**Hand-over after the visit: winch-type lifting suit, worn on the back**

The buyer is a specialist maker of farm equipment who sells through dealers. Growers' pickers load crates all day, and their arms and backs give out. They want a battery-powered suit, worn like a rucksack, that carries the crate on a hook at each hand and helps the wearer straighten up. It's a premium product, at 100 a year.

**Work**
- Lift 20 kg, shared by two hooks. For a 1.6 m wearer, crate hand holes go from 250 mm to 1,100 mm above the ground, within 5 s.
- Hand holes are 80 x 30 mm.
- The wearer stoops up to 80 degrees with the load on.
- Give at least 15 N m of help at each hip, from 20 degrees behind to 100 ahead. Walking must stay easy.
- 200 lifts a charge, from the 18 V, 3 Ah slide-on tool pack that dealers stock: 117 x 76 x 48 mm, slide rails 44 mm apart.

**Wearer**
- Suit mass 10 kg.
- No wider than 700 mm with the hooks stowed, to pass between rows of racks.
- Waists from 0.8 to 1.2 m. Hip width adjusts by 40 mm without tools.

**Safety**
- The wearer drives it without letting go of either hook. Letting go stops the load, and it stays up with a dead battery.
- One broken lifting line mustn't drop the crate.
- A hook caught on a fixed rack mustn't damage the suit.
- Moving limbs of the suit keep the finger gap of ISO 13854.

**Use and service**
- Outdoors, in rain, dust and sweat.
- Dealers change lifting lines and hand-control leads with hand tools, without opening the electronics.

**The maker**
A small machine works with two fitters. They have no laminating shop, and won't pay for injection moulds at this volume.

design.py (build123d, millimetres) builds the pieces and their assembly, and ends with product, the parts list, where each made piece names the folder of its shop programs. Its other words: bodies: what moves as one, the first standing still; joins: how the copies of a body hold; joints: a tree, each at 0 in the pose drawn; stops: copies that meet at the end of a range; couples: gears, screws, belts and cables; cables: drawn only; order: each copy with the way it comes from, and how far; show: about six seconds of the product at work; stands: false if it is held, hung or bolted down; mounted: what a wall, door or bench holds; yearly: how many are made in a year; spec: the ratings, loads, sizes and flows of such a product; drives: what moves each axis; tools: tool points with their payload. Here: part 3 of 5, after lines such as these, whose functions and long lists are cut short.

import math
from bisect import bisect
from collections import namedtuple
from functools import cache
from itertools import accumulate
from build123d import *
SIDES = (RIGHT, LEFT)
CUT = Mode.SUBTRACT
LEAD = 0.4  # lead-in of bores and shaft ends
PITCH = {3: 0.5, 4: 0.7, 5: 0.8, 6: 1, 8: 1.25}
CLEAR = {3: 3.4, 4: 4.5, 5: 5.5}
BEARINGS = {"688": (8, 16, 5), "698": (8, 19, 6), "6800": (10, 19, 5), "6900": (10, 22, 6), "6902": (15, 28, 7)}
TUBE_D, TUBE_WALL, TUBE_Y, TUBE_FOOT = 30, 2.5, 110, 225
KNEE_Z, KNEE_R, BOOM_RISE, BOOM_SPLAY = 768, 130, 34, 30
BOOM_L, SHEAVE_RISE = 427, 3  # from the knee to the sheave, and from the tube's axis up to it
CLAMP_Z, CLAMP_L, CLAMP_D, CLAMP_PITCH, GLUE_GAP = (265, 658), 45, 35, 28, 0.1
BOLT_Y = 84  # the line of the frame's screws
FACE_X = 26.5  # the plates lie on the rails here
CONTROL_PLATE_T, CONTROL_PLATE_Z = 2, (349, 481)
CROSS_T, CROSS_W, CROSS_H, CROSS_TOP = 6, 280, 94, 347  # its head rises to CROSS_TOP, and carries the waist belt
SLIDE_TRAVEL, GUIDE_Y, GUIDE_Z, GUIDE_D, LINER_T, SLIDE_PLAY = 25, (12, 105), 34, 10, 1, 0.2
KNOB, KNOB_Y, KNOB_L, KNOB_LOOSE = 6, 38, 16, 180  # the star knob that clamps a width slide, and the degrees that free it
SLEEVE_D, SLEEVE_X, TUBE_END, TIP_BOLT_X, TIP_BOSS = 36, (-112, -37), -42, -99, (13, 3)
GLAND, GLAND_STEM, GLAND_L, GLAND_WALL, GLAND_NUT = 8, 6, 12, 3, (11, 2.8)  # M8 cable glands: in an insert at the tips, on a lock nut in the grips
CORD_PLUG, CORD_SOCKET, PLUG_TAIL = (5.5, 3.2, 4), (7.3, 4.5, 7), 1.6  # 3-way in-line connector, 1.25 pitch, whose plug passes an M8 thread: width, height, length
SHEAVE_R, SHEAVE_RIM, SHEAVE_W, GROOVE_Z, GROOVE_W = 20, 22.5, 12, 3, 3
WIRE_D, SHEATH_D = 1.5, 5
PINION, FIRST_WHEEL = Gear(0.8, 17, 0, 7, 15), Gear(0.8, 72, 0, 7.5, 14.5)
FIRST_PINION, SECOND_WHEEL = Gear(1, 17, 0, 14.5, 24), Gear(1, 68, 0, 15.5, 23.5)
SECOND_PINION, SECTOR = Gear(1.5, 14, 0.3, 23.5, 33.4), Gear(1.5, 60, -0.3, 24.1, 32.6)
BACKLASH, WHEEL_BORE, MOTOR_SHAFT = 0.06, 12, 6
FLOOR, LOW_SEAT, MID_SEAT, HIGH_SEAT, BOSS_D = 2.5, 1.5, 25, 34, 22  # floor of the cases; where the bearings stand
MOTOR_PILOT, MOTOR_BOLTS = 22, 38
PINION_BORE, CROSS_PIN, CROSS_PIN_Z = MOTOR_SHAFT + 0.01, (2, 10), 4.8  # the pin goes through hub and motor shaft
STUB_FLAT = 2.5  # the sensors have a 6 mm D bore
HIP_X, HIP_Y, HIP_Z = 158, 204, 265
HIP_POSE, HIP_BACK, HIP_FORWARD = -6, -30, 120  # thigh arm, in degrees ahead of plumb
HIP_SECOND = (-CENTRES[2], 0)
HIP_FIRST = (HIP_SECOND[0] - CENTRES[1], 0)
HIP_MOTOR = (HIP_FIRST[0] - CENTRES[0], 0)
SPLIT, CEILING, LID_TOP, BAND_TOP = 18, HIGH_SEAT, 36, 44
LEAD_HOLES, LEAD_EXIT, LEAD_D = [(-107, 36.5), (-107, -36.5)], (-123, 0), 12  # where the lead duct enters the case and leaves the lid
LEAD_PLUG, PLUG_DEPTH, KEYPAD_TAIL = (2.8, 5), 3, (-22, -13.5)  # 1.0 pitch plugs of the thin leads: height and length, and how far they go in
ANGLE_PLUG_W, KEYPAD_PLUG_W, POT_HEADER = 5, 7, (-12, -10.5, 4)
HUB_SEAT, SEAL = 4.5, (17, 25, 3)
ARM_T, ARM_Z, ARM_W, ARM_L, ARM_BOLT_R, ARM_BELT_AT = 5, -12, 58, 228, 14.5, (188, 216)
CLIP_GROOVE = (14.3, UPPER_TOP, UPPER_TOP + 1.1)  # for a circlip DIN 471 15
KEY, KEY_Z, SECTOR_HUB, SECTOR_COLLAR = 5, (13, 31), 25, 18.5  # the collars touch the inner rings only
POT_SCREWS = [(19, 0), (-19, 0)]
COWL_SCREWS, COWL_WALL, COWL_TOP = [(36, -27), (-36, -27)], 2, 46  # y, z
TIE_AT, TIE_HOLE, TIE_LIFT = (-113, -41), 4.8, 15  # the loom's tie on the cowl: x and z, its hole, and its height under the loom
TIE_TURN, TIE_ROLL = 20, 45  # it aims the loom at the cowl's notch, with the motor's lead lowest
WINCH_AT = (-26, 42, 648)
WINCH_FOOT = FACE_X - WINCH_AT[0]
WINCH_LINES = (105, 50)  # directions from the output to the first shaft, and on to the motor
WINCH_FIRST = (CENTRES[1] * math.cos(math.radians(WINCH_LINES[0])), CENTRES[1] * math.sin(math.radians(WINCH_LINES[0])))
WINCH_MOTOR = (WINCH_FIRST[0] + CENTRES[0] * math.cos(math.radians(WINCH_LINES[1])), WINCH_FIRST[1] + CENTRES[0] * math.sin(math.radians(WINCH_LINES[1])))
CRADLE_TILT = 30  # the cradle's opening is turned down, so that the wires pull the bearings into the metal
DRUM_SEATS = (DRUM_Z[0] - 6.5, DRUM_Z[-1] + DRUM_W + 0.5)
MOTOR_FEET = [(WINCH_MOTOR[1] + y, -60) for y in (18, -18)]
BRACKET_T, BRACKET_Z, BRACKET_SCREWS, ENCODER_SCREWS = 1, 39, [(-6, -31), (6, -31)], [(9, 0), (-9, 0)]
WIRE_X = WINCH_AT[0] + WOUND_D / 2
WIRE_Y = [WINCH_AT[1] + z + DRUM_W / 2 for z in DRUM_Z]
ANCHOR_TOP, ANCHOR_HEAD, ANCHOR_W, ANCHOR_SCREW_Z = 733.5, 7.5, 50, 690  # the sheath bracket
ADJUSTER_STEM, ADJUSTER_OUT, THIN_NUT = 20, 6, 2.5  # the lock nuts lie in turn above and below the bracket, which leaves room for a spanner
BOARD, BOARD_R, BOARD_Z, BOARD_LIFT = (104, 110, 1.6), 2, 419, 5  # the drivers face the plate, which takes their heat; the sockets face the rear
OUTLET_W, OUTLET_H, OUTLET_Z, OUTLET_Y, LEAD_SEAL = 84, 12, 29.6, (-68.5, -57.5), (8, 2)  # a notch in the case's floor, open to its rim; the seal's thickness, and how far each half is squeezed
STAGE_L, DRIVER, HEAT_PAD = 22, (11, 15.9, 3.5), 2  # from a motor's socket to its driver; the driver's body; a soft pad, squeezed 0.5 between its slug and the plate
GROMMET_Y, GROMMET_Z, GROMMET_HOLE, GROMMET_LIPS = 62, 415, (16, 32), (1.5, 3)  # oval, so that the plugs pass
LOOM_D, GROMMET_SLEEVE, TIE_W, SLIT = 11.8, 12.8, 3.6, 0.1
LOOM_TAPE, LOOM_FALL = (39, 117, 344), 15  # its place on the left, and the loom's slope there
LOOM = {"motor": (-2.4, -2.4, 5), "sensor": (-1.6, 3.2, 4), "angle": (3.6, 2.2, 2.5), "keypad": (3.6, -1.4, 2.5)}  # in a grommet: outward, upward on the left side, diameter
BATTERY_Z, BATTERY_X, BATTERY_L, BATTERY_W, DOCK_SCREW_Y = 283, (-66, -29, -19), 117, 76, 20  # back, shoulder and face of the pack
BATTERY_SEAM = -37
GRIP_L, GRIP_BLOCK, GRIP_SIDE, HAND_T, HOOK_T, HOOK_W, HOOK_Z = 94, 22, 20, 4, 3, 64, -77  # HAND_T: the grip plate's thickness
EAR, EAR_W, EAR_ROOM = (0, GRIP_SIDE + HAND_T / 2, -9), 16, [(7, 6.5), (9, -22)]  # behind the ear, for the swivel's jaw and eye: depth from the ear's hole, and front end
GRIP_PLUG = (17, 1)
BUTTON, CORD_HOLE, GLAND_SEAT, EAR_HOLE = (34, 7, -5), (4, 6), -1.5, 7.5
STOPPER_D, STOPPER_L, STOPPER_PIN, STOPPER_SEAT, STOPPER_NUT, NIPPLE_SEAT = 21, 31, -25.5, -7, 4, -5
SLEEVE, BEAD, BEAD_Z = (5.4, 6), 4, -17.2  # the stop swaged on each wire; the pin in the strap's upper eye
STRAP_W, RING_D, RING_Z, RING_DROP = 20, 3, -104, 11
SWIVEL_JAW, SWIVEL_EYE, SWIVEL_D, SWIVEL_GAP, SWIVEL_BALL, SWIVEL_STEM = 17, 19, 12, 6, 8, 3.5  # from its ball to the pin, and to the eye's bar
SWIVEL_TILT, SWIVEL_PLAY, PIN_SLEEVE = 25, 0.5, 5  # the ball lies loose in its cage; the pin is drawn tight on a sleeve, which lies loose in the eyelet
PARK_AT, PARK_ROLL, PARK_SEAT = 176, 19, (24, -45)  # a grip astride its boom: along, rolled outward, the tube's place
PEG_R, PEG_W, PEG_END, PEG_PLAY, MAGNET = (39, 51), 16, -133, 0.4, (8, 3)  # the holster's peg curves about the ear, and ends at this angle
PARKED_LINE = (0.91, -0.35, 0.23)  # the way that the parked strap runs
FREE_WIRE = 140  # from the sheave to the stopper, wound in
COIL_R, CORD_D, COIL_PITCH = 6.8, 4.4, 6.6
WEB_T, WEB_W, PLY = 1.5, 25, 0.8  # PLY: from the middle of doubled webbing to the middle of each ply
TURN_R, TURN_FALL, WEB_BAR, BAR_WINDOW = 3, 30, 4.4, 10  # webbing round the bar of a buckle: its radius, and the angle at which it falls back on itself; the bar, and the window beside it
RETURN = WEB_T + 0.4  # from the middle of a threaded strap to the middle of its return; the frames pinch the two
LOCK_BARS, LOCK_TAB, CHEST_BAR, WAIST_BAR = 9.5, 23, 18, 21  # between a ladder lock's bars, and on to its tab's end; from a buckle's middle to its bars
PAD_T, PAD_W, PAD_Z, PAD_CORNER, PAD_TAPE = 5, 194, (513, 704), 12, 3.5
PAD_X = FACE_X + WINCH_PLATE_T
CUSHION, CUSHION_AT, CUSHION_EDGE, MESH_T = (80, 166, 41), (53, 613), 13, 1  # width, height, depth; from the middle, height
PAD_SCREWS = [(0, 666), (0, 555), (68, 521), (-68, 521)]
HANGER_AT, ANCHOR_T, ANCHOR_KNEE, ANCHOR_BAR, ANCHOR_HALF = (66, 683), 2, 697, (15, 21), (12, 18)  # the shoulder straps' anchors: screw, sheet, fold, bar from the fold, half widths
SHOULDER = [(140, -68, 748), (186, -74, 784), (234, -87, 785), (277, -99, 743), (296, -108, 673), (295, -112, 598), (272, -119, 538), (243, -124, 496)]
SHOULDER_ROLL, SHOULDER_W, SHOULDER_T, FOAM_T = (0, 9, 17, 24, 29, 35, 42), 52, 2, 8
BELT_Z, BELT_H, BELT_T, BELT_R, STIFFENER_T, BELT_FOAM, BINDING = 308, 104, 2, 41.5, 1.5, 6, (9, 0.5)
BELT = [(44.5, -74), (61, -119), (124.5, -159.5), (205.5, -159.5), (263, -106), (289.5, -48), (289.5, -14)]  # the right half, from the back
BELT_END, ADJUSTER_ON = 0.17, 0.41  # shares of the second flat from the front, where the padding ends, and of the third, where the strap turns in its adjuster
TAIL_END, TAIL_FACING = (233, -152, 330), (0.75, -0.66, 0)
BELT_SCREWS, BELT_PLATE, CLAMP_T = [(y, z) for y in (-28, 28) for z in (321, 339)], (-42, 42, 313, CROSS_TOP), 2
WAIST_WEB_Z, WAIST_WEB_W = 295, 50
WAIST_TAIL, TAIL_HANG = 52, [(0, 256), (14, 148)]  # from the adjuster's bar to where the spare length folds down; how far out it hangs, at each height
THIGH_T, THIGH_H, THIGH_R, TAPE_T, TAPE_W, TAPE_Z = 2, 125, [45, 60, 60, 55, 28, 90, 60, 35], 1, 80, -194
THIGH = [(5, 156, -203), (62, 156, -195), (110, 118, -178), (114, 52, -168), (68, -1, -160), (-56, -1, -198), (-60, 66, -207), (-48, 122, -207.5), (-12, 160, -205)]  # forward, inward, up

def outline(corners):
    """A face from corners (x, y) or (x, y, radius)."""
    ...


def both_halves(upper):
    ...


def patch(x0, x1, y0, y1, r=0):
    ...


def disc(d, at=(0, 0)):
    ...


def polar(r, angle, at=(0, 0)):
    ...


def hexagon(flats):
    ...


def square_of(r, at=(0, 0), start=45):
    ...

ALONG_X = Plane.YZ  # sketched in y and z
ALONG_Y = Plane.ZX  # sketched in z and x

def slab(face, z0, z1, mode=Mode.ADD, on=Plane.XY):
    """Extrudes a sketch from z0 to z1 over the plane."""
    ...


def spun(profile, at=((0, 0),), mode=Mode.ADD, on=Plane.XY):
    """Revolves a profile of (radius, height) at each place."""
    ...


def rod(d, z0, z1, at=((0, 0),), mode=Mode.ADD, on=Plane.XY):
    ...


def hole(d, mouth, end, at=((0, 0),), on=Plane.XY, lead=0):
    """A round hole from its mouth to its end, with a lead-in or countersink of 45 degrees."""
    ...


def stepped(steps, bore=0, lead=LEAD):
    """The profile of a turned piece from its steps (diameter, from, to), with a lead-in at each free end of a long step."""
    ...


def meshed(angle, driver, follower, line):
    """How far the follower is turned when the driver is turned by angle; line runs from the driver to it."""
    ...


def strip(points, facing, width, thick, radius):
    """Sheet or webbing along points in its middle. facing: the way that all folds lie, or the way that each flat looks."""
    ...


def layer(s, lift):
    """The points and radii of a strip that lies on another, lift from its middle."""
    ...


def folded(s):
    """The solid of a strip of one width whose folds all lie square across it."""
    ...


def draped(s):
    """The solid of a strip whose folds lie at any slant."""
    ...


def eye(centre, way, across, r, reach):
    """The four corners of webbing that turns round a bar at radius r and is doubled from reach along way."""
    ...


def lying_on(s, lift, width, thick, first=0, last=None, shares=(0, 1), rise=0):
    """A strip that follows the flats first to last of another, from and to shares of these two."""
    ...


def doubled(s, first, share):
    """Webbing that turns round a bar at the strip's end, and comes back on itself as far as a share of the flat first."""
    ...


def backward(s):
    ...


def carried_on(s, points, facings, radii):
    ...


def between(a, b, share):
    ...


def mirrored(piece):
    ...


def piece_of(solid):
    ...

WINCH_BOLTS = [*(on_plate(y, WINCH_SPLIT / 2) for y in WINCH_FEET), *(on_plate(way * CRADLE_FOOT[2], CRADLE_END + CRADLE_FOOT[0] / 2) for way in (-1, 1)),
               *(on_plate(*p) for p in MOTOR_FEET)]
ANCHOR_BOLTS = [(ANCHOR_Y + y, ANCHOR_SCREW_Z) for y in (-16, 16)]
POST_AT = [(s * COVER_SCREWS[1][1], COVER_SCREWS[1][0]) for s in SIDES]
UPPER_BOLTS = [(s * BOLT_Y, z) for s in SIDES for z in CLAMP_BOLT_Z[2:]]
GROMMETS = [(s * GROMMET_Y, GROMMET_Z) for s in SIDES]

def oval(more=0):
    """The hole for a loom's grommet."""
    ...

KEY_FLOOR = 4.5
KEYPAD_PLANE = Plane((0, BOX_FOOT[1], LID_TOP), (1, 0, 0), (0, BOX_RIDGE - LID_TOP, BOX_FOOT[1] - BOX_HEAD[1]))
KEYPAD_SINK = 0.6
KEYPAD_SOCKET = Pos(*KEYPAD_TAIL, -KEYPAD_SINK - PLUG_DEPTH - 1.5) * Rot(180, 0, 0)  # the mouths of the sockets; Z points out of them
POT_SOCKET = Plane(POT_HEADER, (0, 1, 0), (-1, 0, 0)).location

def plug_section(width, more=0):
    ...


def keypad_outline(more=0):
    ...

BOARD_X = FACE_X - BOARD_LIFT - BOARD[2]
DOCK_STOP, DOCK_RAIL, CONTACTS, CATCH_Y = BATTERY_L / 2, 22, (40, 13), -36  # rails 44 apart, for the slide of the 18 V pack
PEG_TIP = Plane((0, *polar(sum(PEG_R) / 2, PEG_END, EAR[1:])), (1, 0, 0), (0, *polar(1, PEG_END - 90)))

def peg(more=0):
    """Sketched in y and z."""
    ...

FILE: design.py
@cache
def make_holster():
    """A saddle on the boom, drawn in the axes of the parked hand piece. Its peg keys into hook and grip, where a pair of magnets keeps it with 10 N."""
    back, top = HOOK_T + 0.2, -GRIP_BLOCK - HAND_T - 0.3
    with BuildPart() as part:
        slab(peg(), -PEG_W / 2, PEG_W / 2, on=ALONG_X)
        chamfer(part.faces().sort_by_distance(PEG_TIP.origin)[0].edges(), 0.9)
        slab(outline([(back, -58, 1), (back, top, 3), (22, top, 1), PARK_SEAT, (11, -58)]), -15, 15, on=ALONG_X)
        hole(TUBE_D + 2 * GLUE_GAP, -15, 15, [PARK_SEAT], ALONG_X)
        hole(MAGNET[0] + 2 * GLUE_GAP, 0, -MAGNET[1], on=PEG_TIP)
    return part.part


BEAD_R, STRAP_END, LOOP_R = (BEAD + WEB_T + GLUE_GAP) / 2, RING_Z + RING_D, PLY + WEB_T
HAND_STRAP = strip([(0, -PLY, STRAP_END), *eye((0, 0, BEAD_Z), (0, 0, -1), (0, 1, 0), BEAD_R, 4.4), (0, PLY, STRAP_END)], (1, 0, 0), STRAP_W, WEB_T, [2.5, BEAD_R, BEAD_R, 2.5])
STRAP_LOOP = strip([(0, y * LOOP_R, z) for y, z in ((-1, STRAP_END + 1.5 * STRAP_W), (-1, RING_Z - LOOP_R), (1, RING_Z - LOOP_R), (1, STRAP_END + 1.5 * STRAP_W))], (1, 0, 0), STRAP_W, WEB_T, LOOP_R)


@cache
def make_wire_stopper():
    """Joins both wires to the strap, whose pinned eye slides into a keyhole that the screw keeps shut."""
    room = SLEEVE[0] / 2 + 0.2
    points, radii = layer(HAND_STRAP, -WEB_T / 2)
    keyhole = [(p.Y, p.Z, r) for p, r in zip(points, [0, *radii, 0])]
    with BuildPart() as part:
        spun([(0, 0), (STOPPER_D / 2, 0, 3), (STOPPER_D / 2, -STOPPER_L, 2), (0, -STOPPER_L)])
        slab(outline(keyhole), -STOPPER_D, STOPPER_D, CUT, ALONG_X)
        hole(2, 0, NIPPLE_SEAT, [(-GROOVE_Z, 0), (GROOVE_Z, 0)], lead=LEAD)
        slab(patch(NIPPLE_SEAT - SLEEVE[1] - 0.3, NIPPLE_SEAT, -GROOVE_Z - room - 1.4, GROOVE_Z + room + 1.4, 1.5), -room, STOPPER_D, CUT, ALONG_Y)  # the wires' stops go in here
        hole(4.3, -STOPPER_D, STOPPER_D, [(STOPPER_PIN, 0)], ALONG_Y)
        hole(8, STOPPER_SEAT, -STOPPER_D, [(STOPPER_PIN, 0)], ALONG_Y)
        slab(patch(STOPPER_PIN - 3.6, STOPPER_PIN + 3.6, -5.5, 5.5, 3), STOPPER_NUT, STOPPER_D, CUT, ALONG_Y)  # two flats keep the nut from turning
    return part.part


@cache
def make_hand_strap():
    """Webbing, doubled round a pin and box-stitched over its whole length."""
    with BuildPart() as part:
        add(folded(HAND_STRAP))
        hole(4, -STRAP_W, STRAP_W, [(STOPPER_PIN, 0)], ALONG_Y)
    return part.part


@cache
def make_strap_loop():
    """Through the swivel's eye, and bar-tacked through the hand strap."""
    return piece_of(folded(STRAP_LOOP))


# ======================================================================== Harness
@cache
def make_back_pad():
    with BuildPart() as part:
        slab(patch(-PAD_W / 2, PAD_W / 2, *PAD_Z, PAD_CORNER), 0, PAD_T)
        hole(CLEAR[4], 0, PAD_T, PAD_SCREWS)
        hole(9, 0, PAD_T, WINCH_BOLTS + ANCHOR_BOLTS + POST_AT)  # over the screw heads
        hole(10.5, 0, PAD_T, UPPER_BOLTS[::2])
        for s in SIDES:
            slab(patch(s * (HANGER_AT[0] - 19), s * (BOLT_Y + 6), 666, PAD_Z[1] - 10, 3), 0, PAD_T, CUT)
            slab(patch(s * (HANGER_AT[0] - 19), s * (HANGER_AT[0] + 19), 680, PAD_Z[1] + 5), 0, PAD_T, CUT)
    return part.part


PAD_BINDING = strip([(PAD_X + PAD_T / 2 + way * (PAD_T + BINDING[1]) / 2, y - PAD_W / 2, 0) for way in (1, -1) for y in (PAD_TAPE, -(PAD_T + BINDING[1]) / 2)[::way]], (0, 0, 1),
                    PAD_Z[1] - PAD_Z[0] - 2 * PAD_CORNER, BINDING[1], (PAD_T + BINDING[1]) / 2)


@cache
def make_pad_binding():
    """Tape, folded over the side of the back pad."""
    return piece_of(folded(PAD_BINDING))


def cushion(wall):
    w, h, depth = CUSHION[0] / 2 - wall, CUSHION[1] / 2 - wall, CUSHION[2] - wall
    with BuildPart() as part:
        slab(patch(-w, w, -h, h, 22 - wall), 0, depth)
        fillet(part.edges().group_by(Axis.Z)[-1], CUSHION_EDGE - wall)
    return part.part


@cache
def make_cushion_core():
    return cushion(MESH_T)


@cache
def make_cushion_mesh():
    with BuildPart() as part:
        add(cushion(0))
        add(make_cushion_core(), mode=CUT)
    return part.part


def rolled(a, b, angle):
    """The way that a flat from a to b looks when it is rolled to the wearer's right."""
    way = (Vector(b) - Vector(a)).normalized()
    return way.cross(Vector(0, 1, 0)).normalized().rotate(Axis((0, 0, 0), way), angle)


def upright(points):
    return [(Vector(b) - Vector(a)).cross(Vector(0, 0, 1)) for a, b in zip(points, points[1:])]


ON_PAD, ON_BELT = (SHOULDER_T + WEB_T) / 2, (BELT_T + WEB_T) / 2
SHOULDER_PAD = strip(SHOULDER, [rolled(a, b, r) for a, b, r in zip(SHOULDER, SHOULDER[1:], SHOULDER_ROLL)], [34, *[SHOULDER_W - 8] * 6, 34], SHOULDER_T, [45, 55, 75, 110, 70, 70])
SHOULDER_FOAM = lying_on(SHOULDER_PAD, -(SHOULDER_T + FOAM_T) / 2, [40, *[SHOULDER_W] * 6, 40], FOAM_T)
OVER, OVER_R = layer(SHOULDER_PAD, ON_PAD)
ABOVE, _ = layer(SHOULDER_PAD, ON_PAD + WEB_T)
ANCHOR_FOLD, HANGER_LINE = Vector(PAD_X + ANCHOR_T / 2, 0, ANCHOR_KNEE), [Vector(p.X, 0, p.Z) for p in (between(*OVER[:2], 0.8), between(*OVER[:2], -0.35))]
PULL = (HANGER_LINE[1] - ANCHOR_FOLD).normalized().rotate(Axis.Y, -math.degrees(math.asin(PLY / (HANGER_LINE[1] - ANCHOR_FOLD).length)))
PULL_PLANE = Plane(ANCHOR_FOLD, PULL, PULL.cross(Vector(0, 1, 0)))
ANCHOR = strip([(ANCHOR_FOLD.X, 0, HANGER_AT[1] - 9), ANCHOR_FOLD, ANCHOR_FOLD + PULL * ANCHOR_BAR[1]], (0, 1, 0), 2 * ANCHOR_HALF[1], ANCHOR_T, 1.5 * ANCHOR_T)
HANGER = strip([*HANGER_LINE, *eye(ANCHOR_FOLD + PULL * (ANCHOR_BAR[0] + 1.2), PULL, PULL_PLANE.z_dir, LOOP_R, 17), PULL_PLANE.from_local_coords((ANCHOR_BAR[1] + 2 * WEB_W, 0, PLY))],
               (0, 1, 0), WEB_W, WEB_T, [20, 20, LOOP_R, LOOP_R, 20])
WAIST = strip([(x, y, BELT_Z) for x, y in BELT[::-1]] + [(x, -y, BELT_Z) for x, y in BELT], (0, 0, -1), BELT_H, BELT_T, BELT_R)
ROUND, ROUND_R = layer(WAIST, ON_BELT)
STIFFENER = lying_on(WAIST, -(BELT_T + STIFFENER_T) / 2, BELT_H - 8, STIFFENER_T, 2, 10, (0.1, 0.9))
BELT_PAD = lying_on(WAIST, -(BELT_T + BELT_FOAM) / 2 - STIFFENER_T, BELT_H - 4, BELT_FOAM, 2, 6, (0.05, 0.08), -BELT_Z)
BELT_SKIN = lying_on(WAIST, 0, BELT_H, BELT_T, 1, 11, (BELT_END, 1 - BELT_END))
BELT_BINDING = lying_on(WAIST, (BELT_T + BINDING[1]) / 2, *BINDING, 1, 4, (BELT_END, 0.2), -BELT_Z)
FIXED_BAR_ON = ADJUSTER_ON + LOCK_BARS / math.dist(*BELT[3:5])
on_waist = lambda k, share: between(*WAIST.points[k:k + 2], share) + WAIST.normals[k] * ON_BELT
at_height = lambda z, *points: [Vector(p.X, p.Y, z) for p in points]
WAIST_WEB = doubled(strip(at_height(0, between(ROUND[4], ROUND[5], 0.78), ROUND[4], ROUND[3], on_waist(2, FIXED_BAR_ON)), WAIST.normals[4:1:-1], WAIST_WEB_W, WEB_T, ROUND_R[3:1:-1]), 1, 0.5)
WAIST_RUN = strip(at_height(WAIST_WEB_Z, on_waist(2, ADJUSTER_ON), ROUND[2], ROUND[1], Vector(ROUND[0].X, -WAIST_BAR)), WAIST.normals[2::-1], WAIST_WEB_W, WEB_T, ROUND_R[1::-1])


def waist_strap():
    """Sewn round the buckle's bar, threaded through the adjuster, and folded down at 45 degrees."""
    looped, out, ahead, down = backward(doubled(WAIST_RUN, 1, 0.5)), WAIST.normals[2], (ROUND[2] - ROUND[3]).normalized(), Vector(0, 0, -1)
    threaded = doubled(looped, len(looped.normals) - 1, 0)
    fold = WAIST_RUN.points[0] + out * RETURN + ahead * WAIST_TAIL
    over = fold + ((ahead + down).normalized() + out) * 2 * LOOP_R
    return carried_on(threaded._replace(points=[*threaded.points[:-1], fold]), [over, *(at_height(z, over + out * lean)[0] for lean, z in TAIL_HANG)], [ahead - down, out, out], [LOOP_R, LOOP_R, 30])


WAIST_STRAP = waist_strap()
LOCK_ON, LOCK_OUT, LOCK_UP = 0.69, SHOULDER_PAD.normals[-1], (OVER[-2] - OVER[-1]).normalized()
LOCK_AT = between(*OVER[-2:], LOCK_ON)
LOWER_PATH = [between(ROUND[5], ROUND[4], 0.3) + Vector(0, 0, 28), between(ROUND[5], ROUND[4], 1.15) + Vector(0, 0, 86), between(*OVER[-2:], 1.35), LOCK_AT]
LOWER_STRAP = carried_on(doubled(strip(LOWER_PATH, [upright(LOWER_PATH)[0], (0.55, -0.7, -0.38), LOCK_OUT], WEB_W, WEB_T, [8, 14]), 2, 0.05), [TAIL_END], [-Vector(TAIL_FACING)], [14])
FRONT_STRAP = doubled(strip([between(OVER[-3], OVER[-4], 0.55), OVER[-3], OVER[-2], LOCK_AT + LOCK_UP * LOCK_BARS], SHOULDER_PAD.normals[-3:], WEB_W, WEB_T, OVER_R[-2:]), 1, 0.72)
CHEST_AT, CHEST_WAY = between(ABOVE[-3], ABOVE[-2], 0.45), SHOULDER_PAD.normals[-2].cross(ABOVE[-2] - ABOVE[-3]).normalized()
CHEST_TURN = CHEST_AT + CHEST_WAY * 80
CHEST = doubled(strip([CHEST_AT - CHEST_WAY * 24, CHEST_TURN, (CHEST_TURN.X, -CHEST_BAR, CHEST_TURN.Z)], [SHOULDER_PAD.normals[-2], (1, 0, -0.35)], WEB_W, WEB_T, 30), 0, 0.42)
BELT_INSIDE = BELT[0][0] + BELT_T / 2 + STIFFENER_T
LUMBAR_X = BELT_INSIDE + FOAM_T + BELT_T / 2
LUMBAR = strip([(LUMBAR_X, 0, 270), (LUMBAR_X, 0, 372), (93, 0, 430)], (0, -1, 0), 142, BELT_T, 40)
LUMBAR_FOAM = lying_on(LUMBAR, -(BELT_T + FOAM_T) / 2, 150, FOAM_T, shares=(-0.04, 1.06))
INNER_END = strip(THIGH[:3], upright(THIGH[:3]), THIGH_H, THIGH_T, THIGH_R[:1])
LAP = lying_on(INNER_END, -THIGH_T - 2 * TAPE_T, THIGH_H, THIGH_T, shares=(0, 0.62))
THIGH_BELT = strip([*THIGH, *LAP.points[1:]], upright([*THIGH, *LAP.points[1:]]), THIGH_H, THIGH_T, THIGH_R + LAP.radii)
THIGH_BINDING = lying_on(THIGH_BELT, -(THIGH_T + BINDING[1]) / 2, *BINDING, 2, 6, (0.45, 0.5), (THIGH_H - BINDING[0]) / 2)


@cache
def make_right_shoulder_pad():
    return piece_of(draped(SHOULDER_PAD))


def make_left_shoulder_pad():
    return mirrored(make_right_shoulder_pad())


@cache
def make_right_shoulder_foam():
    """Like all the harness's foam, it is bought faced with mesh."""
    return piece_of(draped(SHOULDER_FOAM))


def make_left_shoulder_foam():
    return mirrored(make_right_shoulder_foam())


@cache
def make_strap_anchor():
    with BuildPart() as part:
        add(folded(ANCHOR))
        for s in SIDES:
            slab(outline([(s * ANCHOR_HALF[0], 660), (s * ANCHOR_HALF[0], 680), (s * 24, 692), (s * 24, 660)]), PAD_X, PAD_X + ANCHOR_T, CUT, ALONG_X)
        slab(patch(ANCHOR_BAR[0] - 4, ANCHOR_BAR[0], -WEB_W / 2 - 1.5, WEB_W / 2 + 1.5, 1.4), -ANCHOR_T, ANCHOR_T, CUT, PULL_PLANE)
        hole(CLEAR[4], PAD_X, PAD_X + ANCHOR_T, [(0, HANGER_AT[1])], ALONG_X)
    return part.part


@cache
def make_hanger_strap():
    """Turned round the anchor's bar and box-stitched back on itself."""
    return piece_of(folded(HANGER))


@cache
def make_right_lower_strap():
    return piece_of(draped(LOWER_STRAP))


def make_left_lower_strap():
    return mirrored(make_right_lower_strap())


@cache
def make_right_front_strap():
    """Sewn back on itself round the upper bar of the ladder lock."""
    return piece_of(draped(FRONT_STRAP))


def make_left_front_strap():
    return mirrored(make_right_front_strap())


@cache
def make_right_chest_strap():
    """Threaded round the buckle's bar, with 95 to spare."""
    return piece_of(draped(CHEST))


def make_left_chest_strap():
    return mirrored(make_right_chest_strap())


BELT_BACK = BELT[0][0] - BELT_T / 2


@cache
def make_waist_belt():
    with BuildPart() as part:
        add(folded(BELT_SKIN))
        hole(CLEAR[5], BELT_BACK, BELT_BACK + BELT_T, BELT_SCREWS, ALONG_X)
    return part.part


@cache
def make_belt_stiffener():
    """Carries the suit's weight from the frame round to the hips."""
    with BuildPart() as part:
        add(folded(STIFFENER))
        hole(CLEAR[5], BELT_BACK, BELT_INSIDE, BELT_SCREWS, ALONG_X)
    return part.part


@cache
def make_belt_plate():
    """Clamps stiffener and belt to the spacer."""
    with BuildPart() as part:
        slab(patch(*BELT_PLATE, 6), 0, CLAMP_T)
        hole(CLEAR[5], 0, CLAMP_T, BELT_SCREWS)
    return part.part


@cache
def make_belt_foam():
    return piece_of(folded(BELT_PAD))


@cache
def make_belt_binding():
    return piece_of(folded(BELT_BINDING))


@cache
def make_waist_webbing():
    """Sewn along the belt, and back on itself round the adjuster's rear bar."""
    return piece_of(folded(WAIST_WEB))


@cache
def make_right_waist_strap():
    """The two straps set the belt to any girth from 0.8 to 1.2 m."""
    with BuildPart() as part:
        add(draped(WAIST_STRAP))
        fillet([e for e in part.edges() if e.length < 2 * WEB_T and (e.center() - WAIST_STRAP.points[-1]).length < WAIST_WEB_W], 18)
    return part.part


def make_left_waist_strap():
    return mirrored(make_right_waist_strap())


@cache
def make_belt_tab():
    """Sewn over the end of the lower strap."""
    with BuildPart() as part:
        slab(patch(-11, 11, WAIST_WEB_Z + 14, BELT_Z + BELT_H / 2, 1), 0, WEB_T)
    return part.part


def lumbar(s):
    """Narrower where it lies inside the belt."""
    add(folded(s))
    for side in SIDES:
        slab(patch(side * (s.widths[0] / 2 - 14), side * 90, 230, 360), 40, 80, CUT, ALONG_X)


@cache
def make_lumbar_pad():
    with BuildPart() as part:
        lumbar(LUMBAR)
        hole(12, 40, 80, BELT_SCREWS, ALONG_X)
    return part.part


@cache
def make_lumbar_foam():
    with BuildPart() as part:
        lumbar(LUMBAR_FOAM)
        slab(patch(*(v + more for v, more in zip(BELT_PLATE, (-1, 1, -1, 1))), 7), 40, 80, CUT, ALONG_X)
    return part.part


@cache
def make_belt_spacer():
    """Stands on the cross member, and holds the waist belt clear of the sliding hip bases."""
    x0, (y0, y1, z0, z1) = FACE_X + CROSS_T, BELT_PLATE
    with BuildPart() as part:
        slab(patch(y0, y1, z0, z1, 6), x0, BELT_BACK, on=ALONG_X)
        slab(patch(-21, 21, z0 + 4, z1 - 4, 4), x0, BELT_BACK, CUT, ALONG_X)
        hole(CLEAR[5] + 0.2, x0, BELT_BACK, BELT_SCREWS, ALONG_X)
    return part.part


@cache
def make_right_thigh_belt():
    """Goes round the arm and the thigh. Its ends lap by 100, with hook and loop tape between them."""
    with BuildPart() as part:
        add(draped(THIGH_BELT))
        hole(CLEAR[4], -THIGH_T, 0, [(-z, 0) for z in ARM_BELT_AT], ALONG_Y)
    return part.part


def make_left_thigh_belt():
    return mirrored(make_right_thigh_belt())


@cache
def make_right_thigh_binding():
    return piece_of(draped(THIGH_BINDING))


def make_left_thigh_binding():
    return mirrored(make_right_thigh_binding())


@cache
def make_thigh_plate():
    """Clamps the belt to the arm, and is drawn in the arm's axes."""
    with BuildPart() as part:
        slab(patch(ARM_BELT_AT[0] - 22, ARM_BELT_AT[1] + 10, -19, 19, 10), 0, CLAMP_T)
        hole(CLEAR[4], 0, CLAMP_T, [(x, 0) for x in ARM_BELT_AT])
    return part.part


@cache
def make_thigh_pad():
    with BuildPart() as part:
        slab(outline(both_halves([(ARM_L, 18, 14), (125, ARM_W / 2, 10)])), -BELT_FOAM, 0)
    return part.part


# ======================================================================== Bought parts
@cache
def make_screw(kind, d, length):
    """ISO 4762 cap, ISO 7380 button, ISO 10642 countersunk, or a pan-head tapping screw."""
    r, tip = d / 2, 0.12 * d
    across, high, key = {"cap": {3: (5.5, 3, 2.5), 4: (7, 4, 3)}, "button": {3: (5.7, 1.65, 2), 4: (7.6, 2.2, 2.5), 5: (9.5, 2.75, 3)},
                         "sunk": {4: (8.96, 0, 2.5), 5: (11.2, 0, 3)}, "tapping": {2.9: (5.5, 2.4, 2)}}[kind][d]
    head = {"cap": [(r, 0), (across / 2, 0), (across / 2, high, 0.1 * d)], "sunk": [(r, r - across / 2), (across / 2, 0)]}.get(
        kind, [(r, 0), (across / 2, 0), (across / 2, 0.4 * high, 0.3 * high), (0.27 * across, high)])
    with BuildPart() as part:
        spun([(0, -length), (r - tip, -length), (r, tip - length), *head, (0, high)])
        slab(hexagon(key), high, high - 0.42 * d, CUT)
    return part.part


@cache
def make_ring(bore, across, z0, z1):
    with BuildPart() as part:
        rod(across, z0, z1)
        hole(bore, z0, z1)
    return part.part


@cache
def make_inner_ring(name):
    bore, across, width = BEARINGS[name]
    r, out = bore / 2, (bore + 0.32 * (across - bore)) / 2
    with BuildPart() as part:
        spun([(r, 0, 0.3), (out, 0), (out, width), (r, width, 0.3)])
    return part.part


@cache
def make_outer_ring(name):
    """With its two seals, which lie below the faces."""
    bore, across, width = BEARINGS[name]
    r, rim, out = (bore + 0.32 * (across - bore)) / 2 + 0.1, (across - 0.25 * (across - bore)) / 2, across / 2
    with BuildPart() as part:
        spun([(r, 0.3), (rim, 0.3), (rim, 0), (out, 0, 0.3), (out, width, 0.3), (rim, width), (rim, width - 0.3), (r, width - 0.3)])
    return part.part


@cache
def make_dowel(d, length):
    with BuildPart() as part:
        spun(stepped([(d, 0, length)], lead=min(LEAD, d / 10)))
    return part.part


@cache
def make_clinch_nut(d, shank, across):
    with BuildPart() as part:
        spun([(d / 2, -0.9), (shank / 2, -0.9), (shank / 2, 0), (across / 2, 0), (across / 2, 2), (d / 2, 2)])
    return part.part


@cache
def make_lock_nut():
    with BuildPart() as part:
        slab(hexagon(7), 0, 3.6)
        rod(6.4, 3.6, 5)
        hole(4, 0, 5)
    return part.part


@cache
def make_thin_nut():
    with BuildPart() as part:
        slab(hexagon(8), 0, THIN_NUT)
        hole(5, 0, THIN_NUT)
    return part.part


@cache
def make_eyelet():
    """As it is set in the ear, where it bears on the sleeve of the swivel's pin."""
    r, t, bore = EAR_HOLE / 2, HAND_T / 2, PIN_SLEEVE / 2 + SWIVEL_PLAY
    with BuildPart() as part:
        spun([(bore, -t - 0.8, 0.4), (r + 1.2, -t - 0.8), (r + 1.2, -t), (r, -t), (r, t), (r + 1.2, t), (r + 1.2, t + 0.8), (bore, t + 0.8, 0.4)])
    return part.part


@cache
def make_swivel_eye():
    """Drawn about its ball."""
    half, foot = STRAP_W / 2 + RING_D, SWIVEL_EYE - RING_DROP
    path = Plane.XZ.location * outline([(-half, SWIVEL_EYE, 2.5), (half, SWIVEL_EYE, 2.5), (half, foot, 8), (-half, foot, 8)]).outer_wire()
    with BuildPart() as part:
        sweep(ALONG_X.location * disc(RING_D, (0, SWIVEL_EYE)), path)
        Sphere(SWIVEL_BALL / 2)
        rod(SWIVEL_STEM, 0, foot + 0.5)
    return part.part


@cache
def make_swivel_jaw():
    """Drawn about its pin; its mouth is swaged over the ball."""
    r, crotch, top, tilt = SWIVEL_D / 2, EAR_W / 2 + 1.5, SWIVEL_JAW + 3.8, math.radians(SWIVEL_TILT)
    mouth = lambda up: (SWIVEL_STEM / 2 / math.cos(tilt) + up * math.tan(tilt), SWIVEL_JAW + up)
    with BuildPart() as part:
        slab(outline([(-5, -5, 5), (crotch + 2.5, -5, 1), (crotch + 2.5, 5, 1), (-5, 5, 5)]), -r, r, on=ALONG_Y)
        spun([(0, crotch), (r - 0.1, crotch), (r - 0.1, top, 1.5), (0, top)])
        slab(patch(-r, r, -SWIVEL_GAP / 2, SWIVEL_GAP / 2), -r, crotch, CUT)
        with Locations((0, 0, SWIVEL_JAW)):
            Sphere(SWIVEL_BALL / 2 + SWIVEL_PLAY, mode=CUT)
        spun([(0, SWIVEL_JAW), mouth(0), mouth(4), (0, SWIVEL_JAW + 4)], mode=CUT)
        hole(4.1, r, 0, on=ALONG_Y)
        hole(4, -r, 0, on=ALONG_Y)
    return part.part


def connector_body(size, z0):
    width, high, length = size
    return patch(-high / 2, high / 2, -width / 2, width / 2), z0, z0 + length


@cache
def make_cord_plug():
    with BuildPart() as part:
        slab(*connector_body(CORD_PLUG, 0))
    return part.part


@cache
def make_cord_socket():
    """Drawn on its plug."""
    with BuildPart() as part:
        slab(*connector_body(CORD_SOCKET, PLUG_TAIL))
        slab(*connector_body(CORD_PLUG, 0), CUT)
    return part.part


@cache
def make_lead_plug(width):
    """Drawn from its socket's mouth, with a ledge for a finger nail."""
    tail = LEAD_PLUG[1] - PLUG_DEPTH
    with BuildPart() as part:
        slab(plug_section(width), -PLUG_DEPTH, tail)
        slab(plug_section(width + 1.4), tail - 0.8, tail)
    return part.part


def lead_socket(width, length, place):
    slab(plug_section(width, 0.6), -length, 0, on=Plane(place))
    slab(plug_section(width), -PLUG_DEPTH, 0, CUT, Plane(place))


@cache
def make_magnet():
    with BuildPart() as part:
        spun(stepped([(MAGNET[0], 0, MAGNET[1])], lead=0.15))
    return part.part


@cache
def make_star_knob():
    """With its stud, and a washer that is captive under its hub."""
    with BuildPart() as part:
        spun([(0, -KNOB_L), (KNOB / 2, -KNOB_L), (KNOB / 2, 0), (9, 0), (9, 1.6), (7, 1.6), (7, 10), (16, 12, 2), (16, 20, 3), (0, 20)])
        hole(11, 9, 20, [polar(18, a) for a in range(0, 360, 60)])
    return part.part


@cache
def make_cable_tie():
    with BuildPart() as part:
        rod(GROMMET_SLEEVE + 2.4, 0, TIE_W)
        slab(patch(6, 11.5, -2.5, 2.5, 0.5), 0, TIE_W + 1)
        hole(GROMMET_SLEEVE, 0, TIE_W + 1)
    return part.part


@cache
def make_loom_tie():
    """A cable tie on a stand-off, drawn tight round the loom, which runs along Y; its arrowhead snaps in behind the cowl's wall."""
    barb, middle = TIE_HOLE / 2 + 0.5, [(TIE_LIFT + LOOM_D / 2, 0)]
    with BuildPart() as part:
        spun(stepped([(TIE_HOLE - 0.2, -1.2, 0), (10, 0, 1.5), (5, 1.5, TIE_LIFT - 2)]))
        slab(outline(both_halves([(0, 0.7), (-6.5, 0.7), (-COWL_WALL, barb - 0.8), (-COWL_WALL, barb), (-9, 0.7)])), -1, 1, on=ALONG_Y)
        slab(patch(-3.5, 3.5, -3, 3, 0.5), TIE_LIFT - 4.5, TIE_LIFT - 0.2)
        rod(LOOM_D + 2.4, -TIE_W / 2, TIE_W / 2, middle, on=ALONG_Y)
        hole(LOOM_D, -TIE_W, TIE_W, middle, ALONG_Y)
    return part.part


@cache
def make_key():
    with BuildPart() as part:
        slab(patch(-KEY / 2, KEY / 2, *KEY_Z, KEY / 2), KEY_FLOOR, KEY_FLOOR + KEY, on=ALONG_X)
    return part.part


@cache
def make_circlip():
    with BuildPart() as part:
        slab(disc(17.6, (0.55, 0)) + patch(-10.7, -6, -4, 4, 1.5), 0, 1)
        slab(disc(CLIP_GROOVE[0]) + patch(-12, 0, -0.7, 0.7), 0, 1, CUT)
        hole(1.7, 0, 1, [(-9, 2.3), (-9, -2.3)])
    return part.part


MOTOR_NOSE = 2
HIP_MOTOR_D, HIP_MOTOR_L, WINCH_MOTOR_D, WINCH_MOTOR_L = 60, 42, 54, (72, 102, 118)  # to the ends of motor, brake and encoder
MOTOR_THREADS = [{"male": False, "d": 4, "pitch": PITCH[4], "from": [x, y, 0], "to": [x, y, -7]} for x, y in square_of(MOTOR_BOLTS / 2)]


def motor_nose():
    rod(MOTOR_PILOT - 0.04, 0, MOTOR_NOSE)
    hole(MOTOR_SHAFT + 0.06, MOTOR_NOSE, -8)
    hole(28, -8, -30)
    hole(4, 0, -7, square_of(MOTOR_BOLTS / 2))


@cache
def make_hip_motor():
    with BuildPart() as part:
        spun(stepped([(44, -HIP_MOTOR_L, -35), (HIP_MOTOR_D, -35, 0)], lead=1))
        slab(Rot(0, 0, 45) * patch(26, 33, -6, 6, 1), -23, -11)  # the sockets for power and encoder
        motor_nose()
    return part.part


@cache
def make_winch_motor():
    motor, brake, end = WINCH_MOTOR_L
    foot = WINCH_FOOT - WINCH_MOTOR[0]
    feet = [(y - WINCH_MOTOR[1], z) for y, z in MOTOR_FEET]
    with BuildPart() as part:
        spun(stepped([(40, -end, -brake), (50, -brake, -motor), (WINCH_MOTOR_D, -motor, 0)], lead=1))
        for y, z in feet:
            slab(patch(y - 5, y + 5, z - 7, z + 7, 2), 10, foot, on=ALONG_X)
        for z0, z1 in ((-50, -36), (-94, -82), (-116, -105)):
            slab(patch(-7, 7, 16, 29, 1), z0, z1)  # sockets
        motor_nose()
        hole(4, foot, foot - 9, feet, ALONG_X)
    return part.part


@cache
def make_motor_rotor():
    with BuildPart() as part:
        spun(stepped([(27, -29.9, -8.1), (MOTOR_SHAFT, -8.1, PINION.z1)]))
        hole(CROSS_PIN[0], -MOTOR_SHAFT, MOTOR_SHAFT, [(0, CROSS_PIN_Z)], ALONG_X)
    return part.part


SENSOR_H = 8


def sensor(d, high=SENSOR_H):
    rod(d, 0, high)
    hole(9.06, 0, SENSOR_H - 1)
    hole(12.1, 1, 4)
    hole(6.4, 0, high)


@cache
def make_potentiometer():
    with BuildPart() as part:
        slab(patch(-23, 23, -14, 14, 13), 0, 2)
        sensor(24)
        lead_socket(ANGLE_PLUG_W, 5, POT_SOCKET)
        hole(CLEAR[3], 0, 2, POT_SCREWS)
    return part.part


@cache
def make_encoder():
    with BuildPart() as part:
        sensor(25, 12)
        hole(3, 0, 5, ENCODER_SCREWS)
    return part.part


@cache
def make_sensor_rotor():
    with BuildPart() as part:
        rod(9, 0.2, SENSOR_H - 1.1)
        rod(12, 1.05, 3.95)
        slab(disc(6.02) - patch(STUB_FLAT + 0.02, 4, -4, 4), 0, SENSOR_H, CUT)
    return part.part


@cache
def make_keypad():
    with BuildPart() as part:
        slab(keypad_outline(), -KEYPAD_SINK, 0.2)
        slab(patch(8, 27, -17, -6, 5), 0.2, 0.9)  # power
        slab(patch(-26, -12, -16, -7, 3), 0.2, 0.9)  # mode
        rod(2.4, 0.2, 0.6, [(x, -14) for x in (-8, -2, 4)])  # lamps
        lead_socket(KEYPAD_PLUG_W, PLUG_DEPTH + 1.5, KEYPAD_SOCKET)
    return part.part


@cache
def make_grip_switch():
    with BuildPart() as part:
        spun([(0, -14), (4.5, -14), (4.5, -7), (5.9, -7), (6.5, -2.6), (5.95, -2.6), (5.95, 0), (8, 0), (8, 2, 1), (5.5, 2), (5.5, 6, 3.5), (0, 6)])
    return part.part


def sheath_end(stem):
    """Takes the end of a sheath; its stem points to -z."""
    rod(5, -stem, 0)
    rod(7, 0, 16)
    hole(2.2, -stem, 5)
    hole(SHEATH_D + 0.3, 16, 5)


@cache
def make_adjuster():
    with BuildPart() as part:
        sheath_end(ADJUSTER_STEM)
        spun(stepped([(9, 8, 16)], SHEATH_D + 0.3))  # knurled
    return part.part


@cache
def make_ferrule():
    with BuildPart() as part:
        sheath_end(12)
    return part.part

@cache
def make_gland():
    with BuildPart() as part:
        spun([(0, -GLAND_STEM), (GLAND / 2, -GLAND_STEM), (GLAND / 2, 0), (5, 0), (5, GLAND_L, 2.5), (0, GLAND_L)])
        slab(hexagon(11), 0, 3)
        slab(hexagon(11), 5, 9)
        hole(CORD_D, -GLAND_STEM, GLAND_L)
    return part.part


@cache
def make_gland_nut():
    with BuildPart() as part:
        slab(hexagon(GLAND_NUT[0]), 0, -GLAND_NUT[1])
        hole(GLAND, 0, -GLAND_NUT[1])
    return part.part


@cache
def make_battery():
    back, shoulder, face = BATTERY_X
    end = BATTERY_L / 2
    with BuildPart() as part:
        slab(outline([(-BATTERY_W / 2, back, 9), (BATTERY_W / 2, back, 9), (BATTERY_W / 2, shoulder, 5), (-BATTERY_W / 2, shoulder, 5)]), 3 - end, end, on=ALONG_Y)
        fillet(part.edges().filter_by(Plane.XZ), 4)
        slab(patch(-end - 1, end + 1, -BATTERY_W, BATTERY_W) - patch(3.5 - end, end - 0.5, 0.5 - BATTERY_W / 2, BATTERY_W / 2 - 0.5, 3.5), BATTERY_SEAM, BATTERY_SEAM + 0.6, CUT, ALONG_X)
        slab(patch(-27, 19, back - 1.5, shoulder, 2), -end, 8 - end, on=ALONG_Y)  # the nose, with a rib above and below the latch
        slab(patch(-23.5, 15.5, back + 1, shoulder + 1), -end, 1.5 - end, CUT, ALONG_Y)
        slab(patch(-end + 8, end - 6, -BATTERY_W / 2 + 11, BATTERY_W / 2 - 11, 5), back, back - 1.5, on=ALONG_X)
        slab(patch(-end + 4, end, -DOCK_RAIL - 3, DOCK_RAIL + 3), shoulder, face, on=ALONG_X)
        for way in (1, -1):
            slab(patch(-end, end, way * (DOCK_RAIL - 1), way * 30), shoulder, shoulder + 4.5, CUT, ALONG_X)
        slab(patch(CONTACTS[0] - 0.3, end, -CONTACTS[1] - 0.3, CONTACTS[1] + 0.3), face - 6, face, CUT, ALONG_X)
        slab(outline([(face, CATCH_Y), (face + 1, CATCH_Y), (face, CATCH_Y + 5)]), -8, 8)  # the sprung latch stands 3.5 into the dock; drawn pressed in
        slab(patch(-19, 8, back + 9, shoulder - 4, 2), -end, -end + 5, CUT, ALONG_Y)
        slab(patch(-17, 6, back + 11, shoulder - 6, 2), -end + 2.5, -end + 5, on=ALONG_Y)  # the latch's button
    return part.part


@cache
def make_motor_driver():
    w, h, high = DRIVER
    with BuildPart() as part:  # HSOP-36, slug up
        slab(patch(-w / 2, w / 2, -h / 2, h / 2), 0, high)
        slab(patch(-7.1, 7.1, -5.7, 5.7), 0, 0.3)
    return part.part


@cache
def make_heat_pad():
    w, h, _ = DRIVER
    with BuildPart() as part:
        slab(patch(-w / 2, w / 2, -h / 2, h / 2), 0, HEAT_PAD)
    return part.part


@cache
def make_loom_grommet():
    """Slit from its rim to the place of each lead, so that it is put round them once their plugs are through; a tie draws its sleeve shut."""
    lip, bead = GROMMET_LIPS
    face = CONTROL_PLATE_T + bead
    with BuildPart() as part:
        slab(oval(bead), CONTROL_PLATE_T, face)
        fillet(part.edges().group_by(Axis.Z)[-1], bead - 0.5)
        slab(oval(), 0, CONTROL_PLATE_T)
        slab(oval(lip), -lip, 0)
        add(make_ring(LOOM_D, GROMMET_SLEEVE, -lip - TIE_W - 1, -lip))
        for x, y, d in LOOM.values():
            slab(Rot(0, 0, math.degrees(math.atan2(y, x))) * patch(0, math.hypot(x, y), -SLIT / 2, SLIT / 2), -lip, face, CUT)
            hole(d, -lip, face, [(x, y)])
        hole(0.4, -lip, face)
        slab(Pos(*LOOM["sensor"][:2]) * patch(-SLIT / 2, SLIT / 2, 0, GROMMET_HOLE[1]), -lip - 2 * TIE_W, face, CUT)
    return part.part


@cache
def make_blanking_pin():
    """Shuts the left grommet's hole for a keypad lead, which only the right side has."""
    d, face = LOOM["keypad"][2], CONTROL_PLATE_T + GROMMET_LIPS[1]
    with BuildPart() as part:
        rod(d, -GROMMET_LIPS[0], face)
        rod(d + 1, face, face + 1)
    return part.part


@cache
def make_contact_block():
    face = BATTERY_X[2]
    with BuildPart() as part:
        slab(patch(CONTACTS[0], DOCK_STOP - 2, -CONTACTS[1], CONTACTS[1]), face - 5.7, face + 4.3, on=ALONG_X)
        slab(patch(CONTACTS[0] - 2, DOCK_STOP, -CONTACTS[1] - 2, CONTACTS[1] + 2, 1), face + 4.3, face + 7, on=ALONG_X)
    return part.part


@cache
def make_grommet(d, t, lip, blind=False):
    r, bore = d / 2, d - 2 * lip
    with BuildPart() as part:
        spun([(bore / 2, -lip), (r + lip, -lip), (r + lip, 0), (r, 0), (r, t), (r + lip, t), (r + lip, t + lip), (bore / 2, t + lip)])
        if blind:
            rod(d, -lip, -lip / 2)
        else:
            slab(patch(0, d, -SLIT / 2, SLIT / 2), -lip, t + lip, CUT)  # slit, to go round a finished lead
    return part.part


def threaded_frame(x0, x1, web, high, bars):
    """A plastic frame with X along the webbing and Z outward. bars: the place of each, and the way that its two plies leave under the frame's end."""
    half = web / 2 + 0.5
    with BuildPart() as part:
        slab(patch(x0, x1, -half - 4, half + 4, 4), 0, high)
        chamfer(part.edges().group_by(Axis.Z)[-1], 1.2)
        for x, way in bars:
            slab(patch(x - way * LOCK_BARS / 2, x + way * BAR_WINDOW, -half, half), 0, high, CUT)
            slab(patch(x, x + way * 2 * BAR_WINDOW, -half, half), 0, 4 * PLY, CUT)
        rod(WEB_BAR, -half, half, [(WEB_T / 2 + TURN_R, x) for x, _ in bars], on=ALONG_Y)
    return part.part


@cache
def make_ladder_lock(web):
    """The free strap turns round the bar at the origin, and its tail is jammed under the tab; the sewn one turns round the other bar."""
    end = BAR_WINDOW + 4
    with BuildPart() as part:
        add(threaded_frame(-end, LOCK_BARS + end, web, 8, [(0, -1), (LOCK_BARS, 1)]))
        slab(outline([(4 * PLY, 2 - end), (4 * PLY, -end), (6, -LOCK_TAB, 1), (8.5, -LOCK_TAB, 1), (6.8, 2 - end)]), 2 - web / 2, web / 2 - 2, on=ALONG_Y)
    return part.part


@cache
def make_tape(k):
    """Hook (0) or loop (1) tape in the lap of a thigh belt."""
    s = lying_on(INNER_END, -THIGH_T / 2 - (k + 0.5) * TAPE_T, TAPE_W, TAPE_T, shares=(0.02, 0.6))
    return piece_of(folded(s._replace(points=[Vector(p.X, p.Y, 0) for p in s.points])))


@cache
def make_buckle_half(bar, web, tongue):
    """The socket of a side-release buckle, or its tongue, whose barbs spring out into the socket's windows."""
    end, side, high = bar + BAR_WINDOW + 3.5, web / 2 + 4.5, 9
    split, catch, nose = bar - 7.5, 3, 6 - bar
    with BuildPart() as part:
        add(threaded_frame(-end, end, web, high, [(-bar, -1), (bar, 1)]))
        slab(patch(split, end if tongue else -end, -web, web), 0, high, Mode.INTERSECT)
        if tongue:
            slab(patch(nose + 2, split, -2, 2), 3.2, high - 1.7)
            for way in (1, -1):
                slab(outline([(x, way * (side - y)) for x, y in ((split, 2.2), (catch - 0.1, 2.2), (catch - 0.1, 0.3), (nose + 4, 2.2), (nose + 4, 4.2), (split, 4.2))]), 3.2, high - 1.7)
        else:
            slab(patch(nose, split, 2 - side, side - 2), 3, high - 1.5, CUT)
            for way in (1, -1):
                slab(patch(nose + 3, catch, way * (side - 5), way * 2 * side), 0, high, CUT)
    return part.part


# ======================================================================== Places
def frame(origin, x, z):
    return Plane(origin, x, z).location


def at(point, z=0, turn=0):
    return Pos(point[0], point[1], z) * Rot(0, 0, turn)


def turned(axis, angle):
    return Location((0, 0, 0), tuple(axis), angle)


def spot(place, *point):
    return (place * Pos(*point)).position


def heading(place, *way):
    return spot(place, *way) - place.position


def boom(side):
    """X along the boom from the knee, Y up from the tube, Z toward the wearer's right."""
    return Pos(0, side * TUBE_Y, KNEE_Z) * Rot(0, 0, side * BOOM_SPLAY) * Rot(90, 0, 0) * Rot(0, 0, BOOM_RISE)


def from_front(point, x):
    return Pos(x, *point) * Rot(0, 90, 0)


def from_behind(point, x):
    return Pos(x, *point) * Rot(0, -90, 0)


FLIP = Rot(180, 0, 0)
TIPS = [boom(s) * Pos(BOOM_L, SHEAVE_RISE, 0) for s in SIDES]
HIPS = [frame((HIP_X, s * HIP_Y, HIP_Z), (1, 0, 0), (0, s, 0)) for s in SIDES]
DUCTS = [h * at(p, 0, math.degrees(math.atan2(LEAD_EXIT[1] - p[1], LEAD_EXIT[0] - p[0]))) for h, p in zip(HIPS, LEAD_HOLES)]
ANGLE_PLUGS, KEYPAD_PLUG = [h * Pos(0, 0, BAND_TOP) * POT_SOCKET for h in HIPS], HIPS[0] * KEYPAD_PLANE.location * KEYPAD_SOCKET
WINCH = frame(WINCH_AT, (1, 0, 0), (0, 1, 0))
CRADLE = WINCH * Rot(0, 0, -CRADLE_TILT)
BOARD_PLACE = frame((BOARD_X, 0, BOARD_Z), (0, 1, 0), (1, 0, 0))
CASE_PLACE = frame((FACE_X, 0, BOARD_Z), (0, -1, 0), (-1, 0, 0))
OUTLET_AT = Vector(FACE_X - OUTLET_Z, 0, BOARD_Z + sum(OUTLET_Y) / 2)
COVER_PLACE = frame((0, 0, 0), (0, 0, 1), (-1, 0, 0))
ON_RAILS = frame((FACE_X, 0, 0), (0, 1, 0), (1, 0, 0))
THIGHS = [Pos(HIP_X, s * (HIP_Y + ARM_Z + ARM_T), HIP_Z) * Rot(0, -HIP_POSE, 0) for s in SIDES]
KNOB_OFF = 360 * (KNOB_L - CROSS_T) / PITCH[KNOB]  # degrees until a knob is off its thread
KNOBS = [from_behind((s * KNOB_Y, HIP_Z - GUIDE_Z), FACE_X) for s in SIDES]

# The three gear trains, each as it stands in mesh: right hip, left hip, winch
SECTOR_TURN = [-s * (180 + HIP_POSE - (HIP_FORWARD + HIP_BACK) / 2) for s in SIDES]
OUTPUTS = [h * Rot(0, 0, a) for h, a in zip(HIPS, SECTOR_TURN)]
ARMS = [h * at((0, 0), ARM_Z, -s * (HIP_POSE - 90)) for h, s in zip(HIPS, SIDES)]
SECOND_TURN = [meshed(a, SECTOR, SECOND_PINION, 180) for a in SECTOR_TURN] + [0]
TRAIN_LINES = [(180, 180), (180, 180), WINCH_LINES]
FIRST_TURN = [meshed(a, SECOND_WHEEL, FIRST_PINION, line[0]) for a, line in zip(SECOND_TURN, TRAIN_LINES)]
MOTOR_TURN = [meshed(a, FIRST_WHEEL, PINION, line[1]) for a, line in zip(FIRST_TURN, TRAIN_LINES)]
TRAINS = [*HIPS, WINCH]
SECONDS = [t * at(p, 0, a) for t, p, a in zip(TRAINS, (HIP_SECOND, HIP_SECOND, (0, 0)), SECOND_TURN)]
FIRSTS = [t * at(p, 0, a) for t, p, a in zip(TRAINS, (HIP_FIRST, HIP_FIRST, WINCH_FIRST), FIRST_TURN)]
MOTORS = [t * at(p, 0, a) for t, p, a in zip(TRAINS, (HIP_MOTOR, HIP_MOTOR, WINCH_MOTOR), (0, -90, 0))]
ROTORS = [t * at(p, 0, a) for t, p, a in zip(TRAINS, (HIP_MOTOR, HIP_MOTOR, WINCH_MOTOR), MOTOR_TURN)]
BEARING_AT = {"688": [f * Pos(0, 0, z) for f in FIRSTS for z in (LOW_SEAT, MID_SEAT)] + [f * Pos(0, 0, LOW_SEAT) for f in SECONDS[:2]],
              "698": [f * Pos(0, 0, HIGH_SEAT) for f in SECONDS[:2]],
              "6902": [h * Pos(0, 0, z) for h in HIPS for z in (HUB_SEAT, HIGH_SEAT)],
              "6800": [WINCH * Pos(0, 0, z) for z in (LOW_SEAT, MID_SEAT)],
              "6900": [WINCH * Pos(0, 0, z) for z in DRUM_SEATS] + [t * Pos(0, 0, z) for t in TIPS for z in (-SHEAVE_W / 2, 0)]}

OUTLETS = [spot(t, *polar(SHEAVE_R, -BOOM_RISE), 0) for t in TIPS]
HOLSTERS = [boom(s) * Pos(PARK_AT, 0, 0) * Rot(-s * PARK_ROLL, 0, 0) * turn * Pos(0, -PARK_SEAT[0], -PARK_SEAT[1]) for s, turn in zip(SIDES, (Rot(0, 0, 180), FLIP))]
PARKED = HOLSTERS[0]
PARKED_JAW = PARKED * Pos(*EAR) * Rot(0, -90, 0)
EYE, LINE_WAY, LINE_L = spot(PARKED_JAW, 0, 0, SWIVEL_JAW), Vector(PARKED_LINE).normalized(), SWIVEL_EYE - RING_Z
SWING_AXIS, SWING = LINE_WAY.cross(Vector(0, 0, 1)).normalized(), LINE_WAY.get_angle(Vector(0, 0, 1))
LINES = [frame(EYE + LINE_WAY * LINE_L, LINE_WAY.cross(SWING_AXIS), LINE_WAY), Pos(OUTLETS[1] - Vector(0, 0, FREE_WIRE)) * Rot(0, 0, BOOM_SPLAY)]
GRIPS = [PARKED, Pos(LINES[1].position - Vector(0, -EAR[1], LINE_L + SWIVEL_JAW + EAR[2]))]
HANDS = [GRIPS[0], GRIPS[1] * Rot(0, 0, 180)]
JAWS = [PARKED_JAW, HANDS[1] * Pos(*EAR)]
SWUNG_TO = OUTLETS[0] - Vector(0, 0, FREE_WIRE)
SWING_AT = (LINES[0].position + SWUNG_TO) / 2 + SWING_AXIS.cross(SWUNG_TO - LINES[0].position) / (2 * math.tan(math.radians(SWING / 2)))


def on_grips(x, y, z=0):
    return [g * Pos(x, -s * y, z) for g, s in zip(GRIPS, SIDES)]


def both(origin, x, z):
    """A place on the right side, and its like on the left."""
    across = lambda v: Vector(v.X, -v.Y, v.Z)
    origin, x, z = Vector(origin), Vector(x), Vector(z)
    return [frame(origin, x, z), frame(across(origin), across(x), across(z))]


def on_belt(k, share, lift, z):
    """On the waist belt's flat k, counted from the front right."""
    p = between(WAIST.points[k], WAIST.points[k + 1], share) + WAIST.normals[k] * (BELT_T / 2 + lift)
    return Vector(p.X, p.Y, z)


CORD_PLUGS = [*(t * from_behind((-SHEAVE_RISE, 6), TIP_BOLT_X - 30) for t in TIPS), *(p * Rot(0, 90, 0) for p in on_grips(*GRIP_PLUG, CORD_SOCKET[1] / 2 - GRIP_BLOCK))]
LOOM_GROMMETS = [frame((FACE_X, *p), (0, s, 0), (1, 0, 0)) for p, s in zip(GROMMETS, SIDES)]
LOOM_TAPES = [Pos(LOOM_TAPE[0], s * LOOM_TAPE[1], LOOM_TAPE[2]) * Rot(-s * (90 + LOOM_FALL), 0, 0) for s in SIDES]
LOOM_TIES = [Pos(spot(h, TIE_AT[0], -s * COWL_TOP, TIE_AT[1])) * Rot(0, 0, -s * TIE_TURN) for h, s in zip(HIPS, SIDES)]
LOCKS = both(LOCK_AT - LOCK_OUT * WEB_T / 2, LOCK_UP, LOCK_OUT)
BELT_TABS = both(on_belt(4, 0.56, WEB_T, 0), WAIST.points[4] - WAIST.points[5], WAIST.normals[4])
BELT_ADJUSTERS = both(on_belt(2, ADJUSTER_ON, 0, WAIST_WEB_Z), WAIST.points[3] - WAIST.points[2], WAIST.normals[2])
CHEST_BUCKLE = frame(Vector(CHEST_TURN.X, 0, CHEST_TURN.Z) - CHEST.normals[1] * WEB_T / 2, (0, 1, 0), CHEST.normals[1])
WAIST_BUCKLE = frame((BELT[-1][0] + BELT_T / 2, 0, WAIST_WEB_Z), (0, 1, 0), (1, 0, 0))
TURNED_OVER = [Rot(90 + 90 * s, 0, 0) for s in SIDES]  # a level piece of the right side serves the left upside down
UPRIGHTS = [Pos(0, s * TUBE_Y, TUBE_FOOT) * Rot(0, 0, s * BOOM_SPLAY) for s in SIDES]
SHEATH_STARTS = [Pos(WIRE_X, y, ANCHOR_TOP + ADJUSTER_OUT) for y in WIRE_Y]
LOCK_NUTS = [Pos(WIRE_X, y, ANCHOR_TOP - (ANCHOR_HEAD + THIN_NUT) * (k % 2)) for k, y in enumerate(WIRE_Y)]
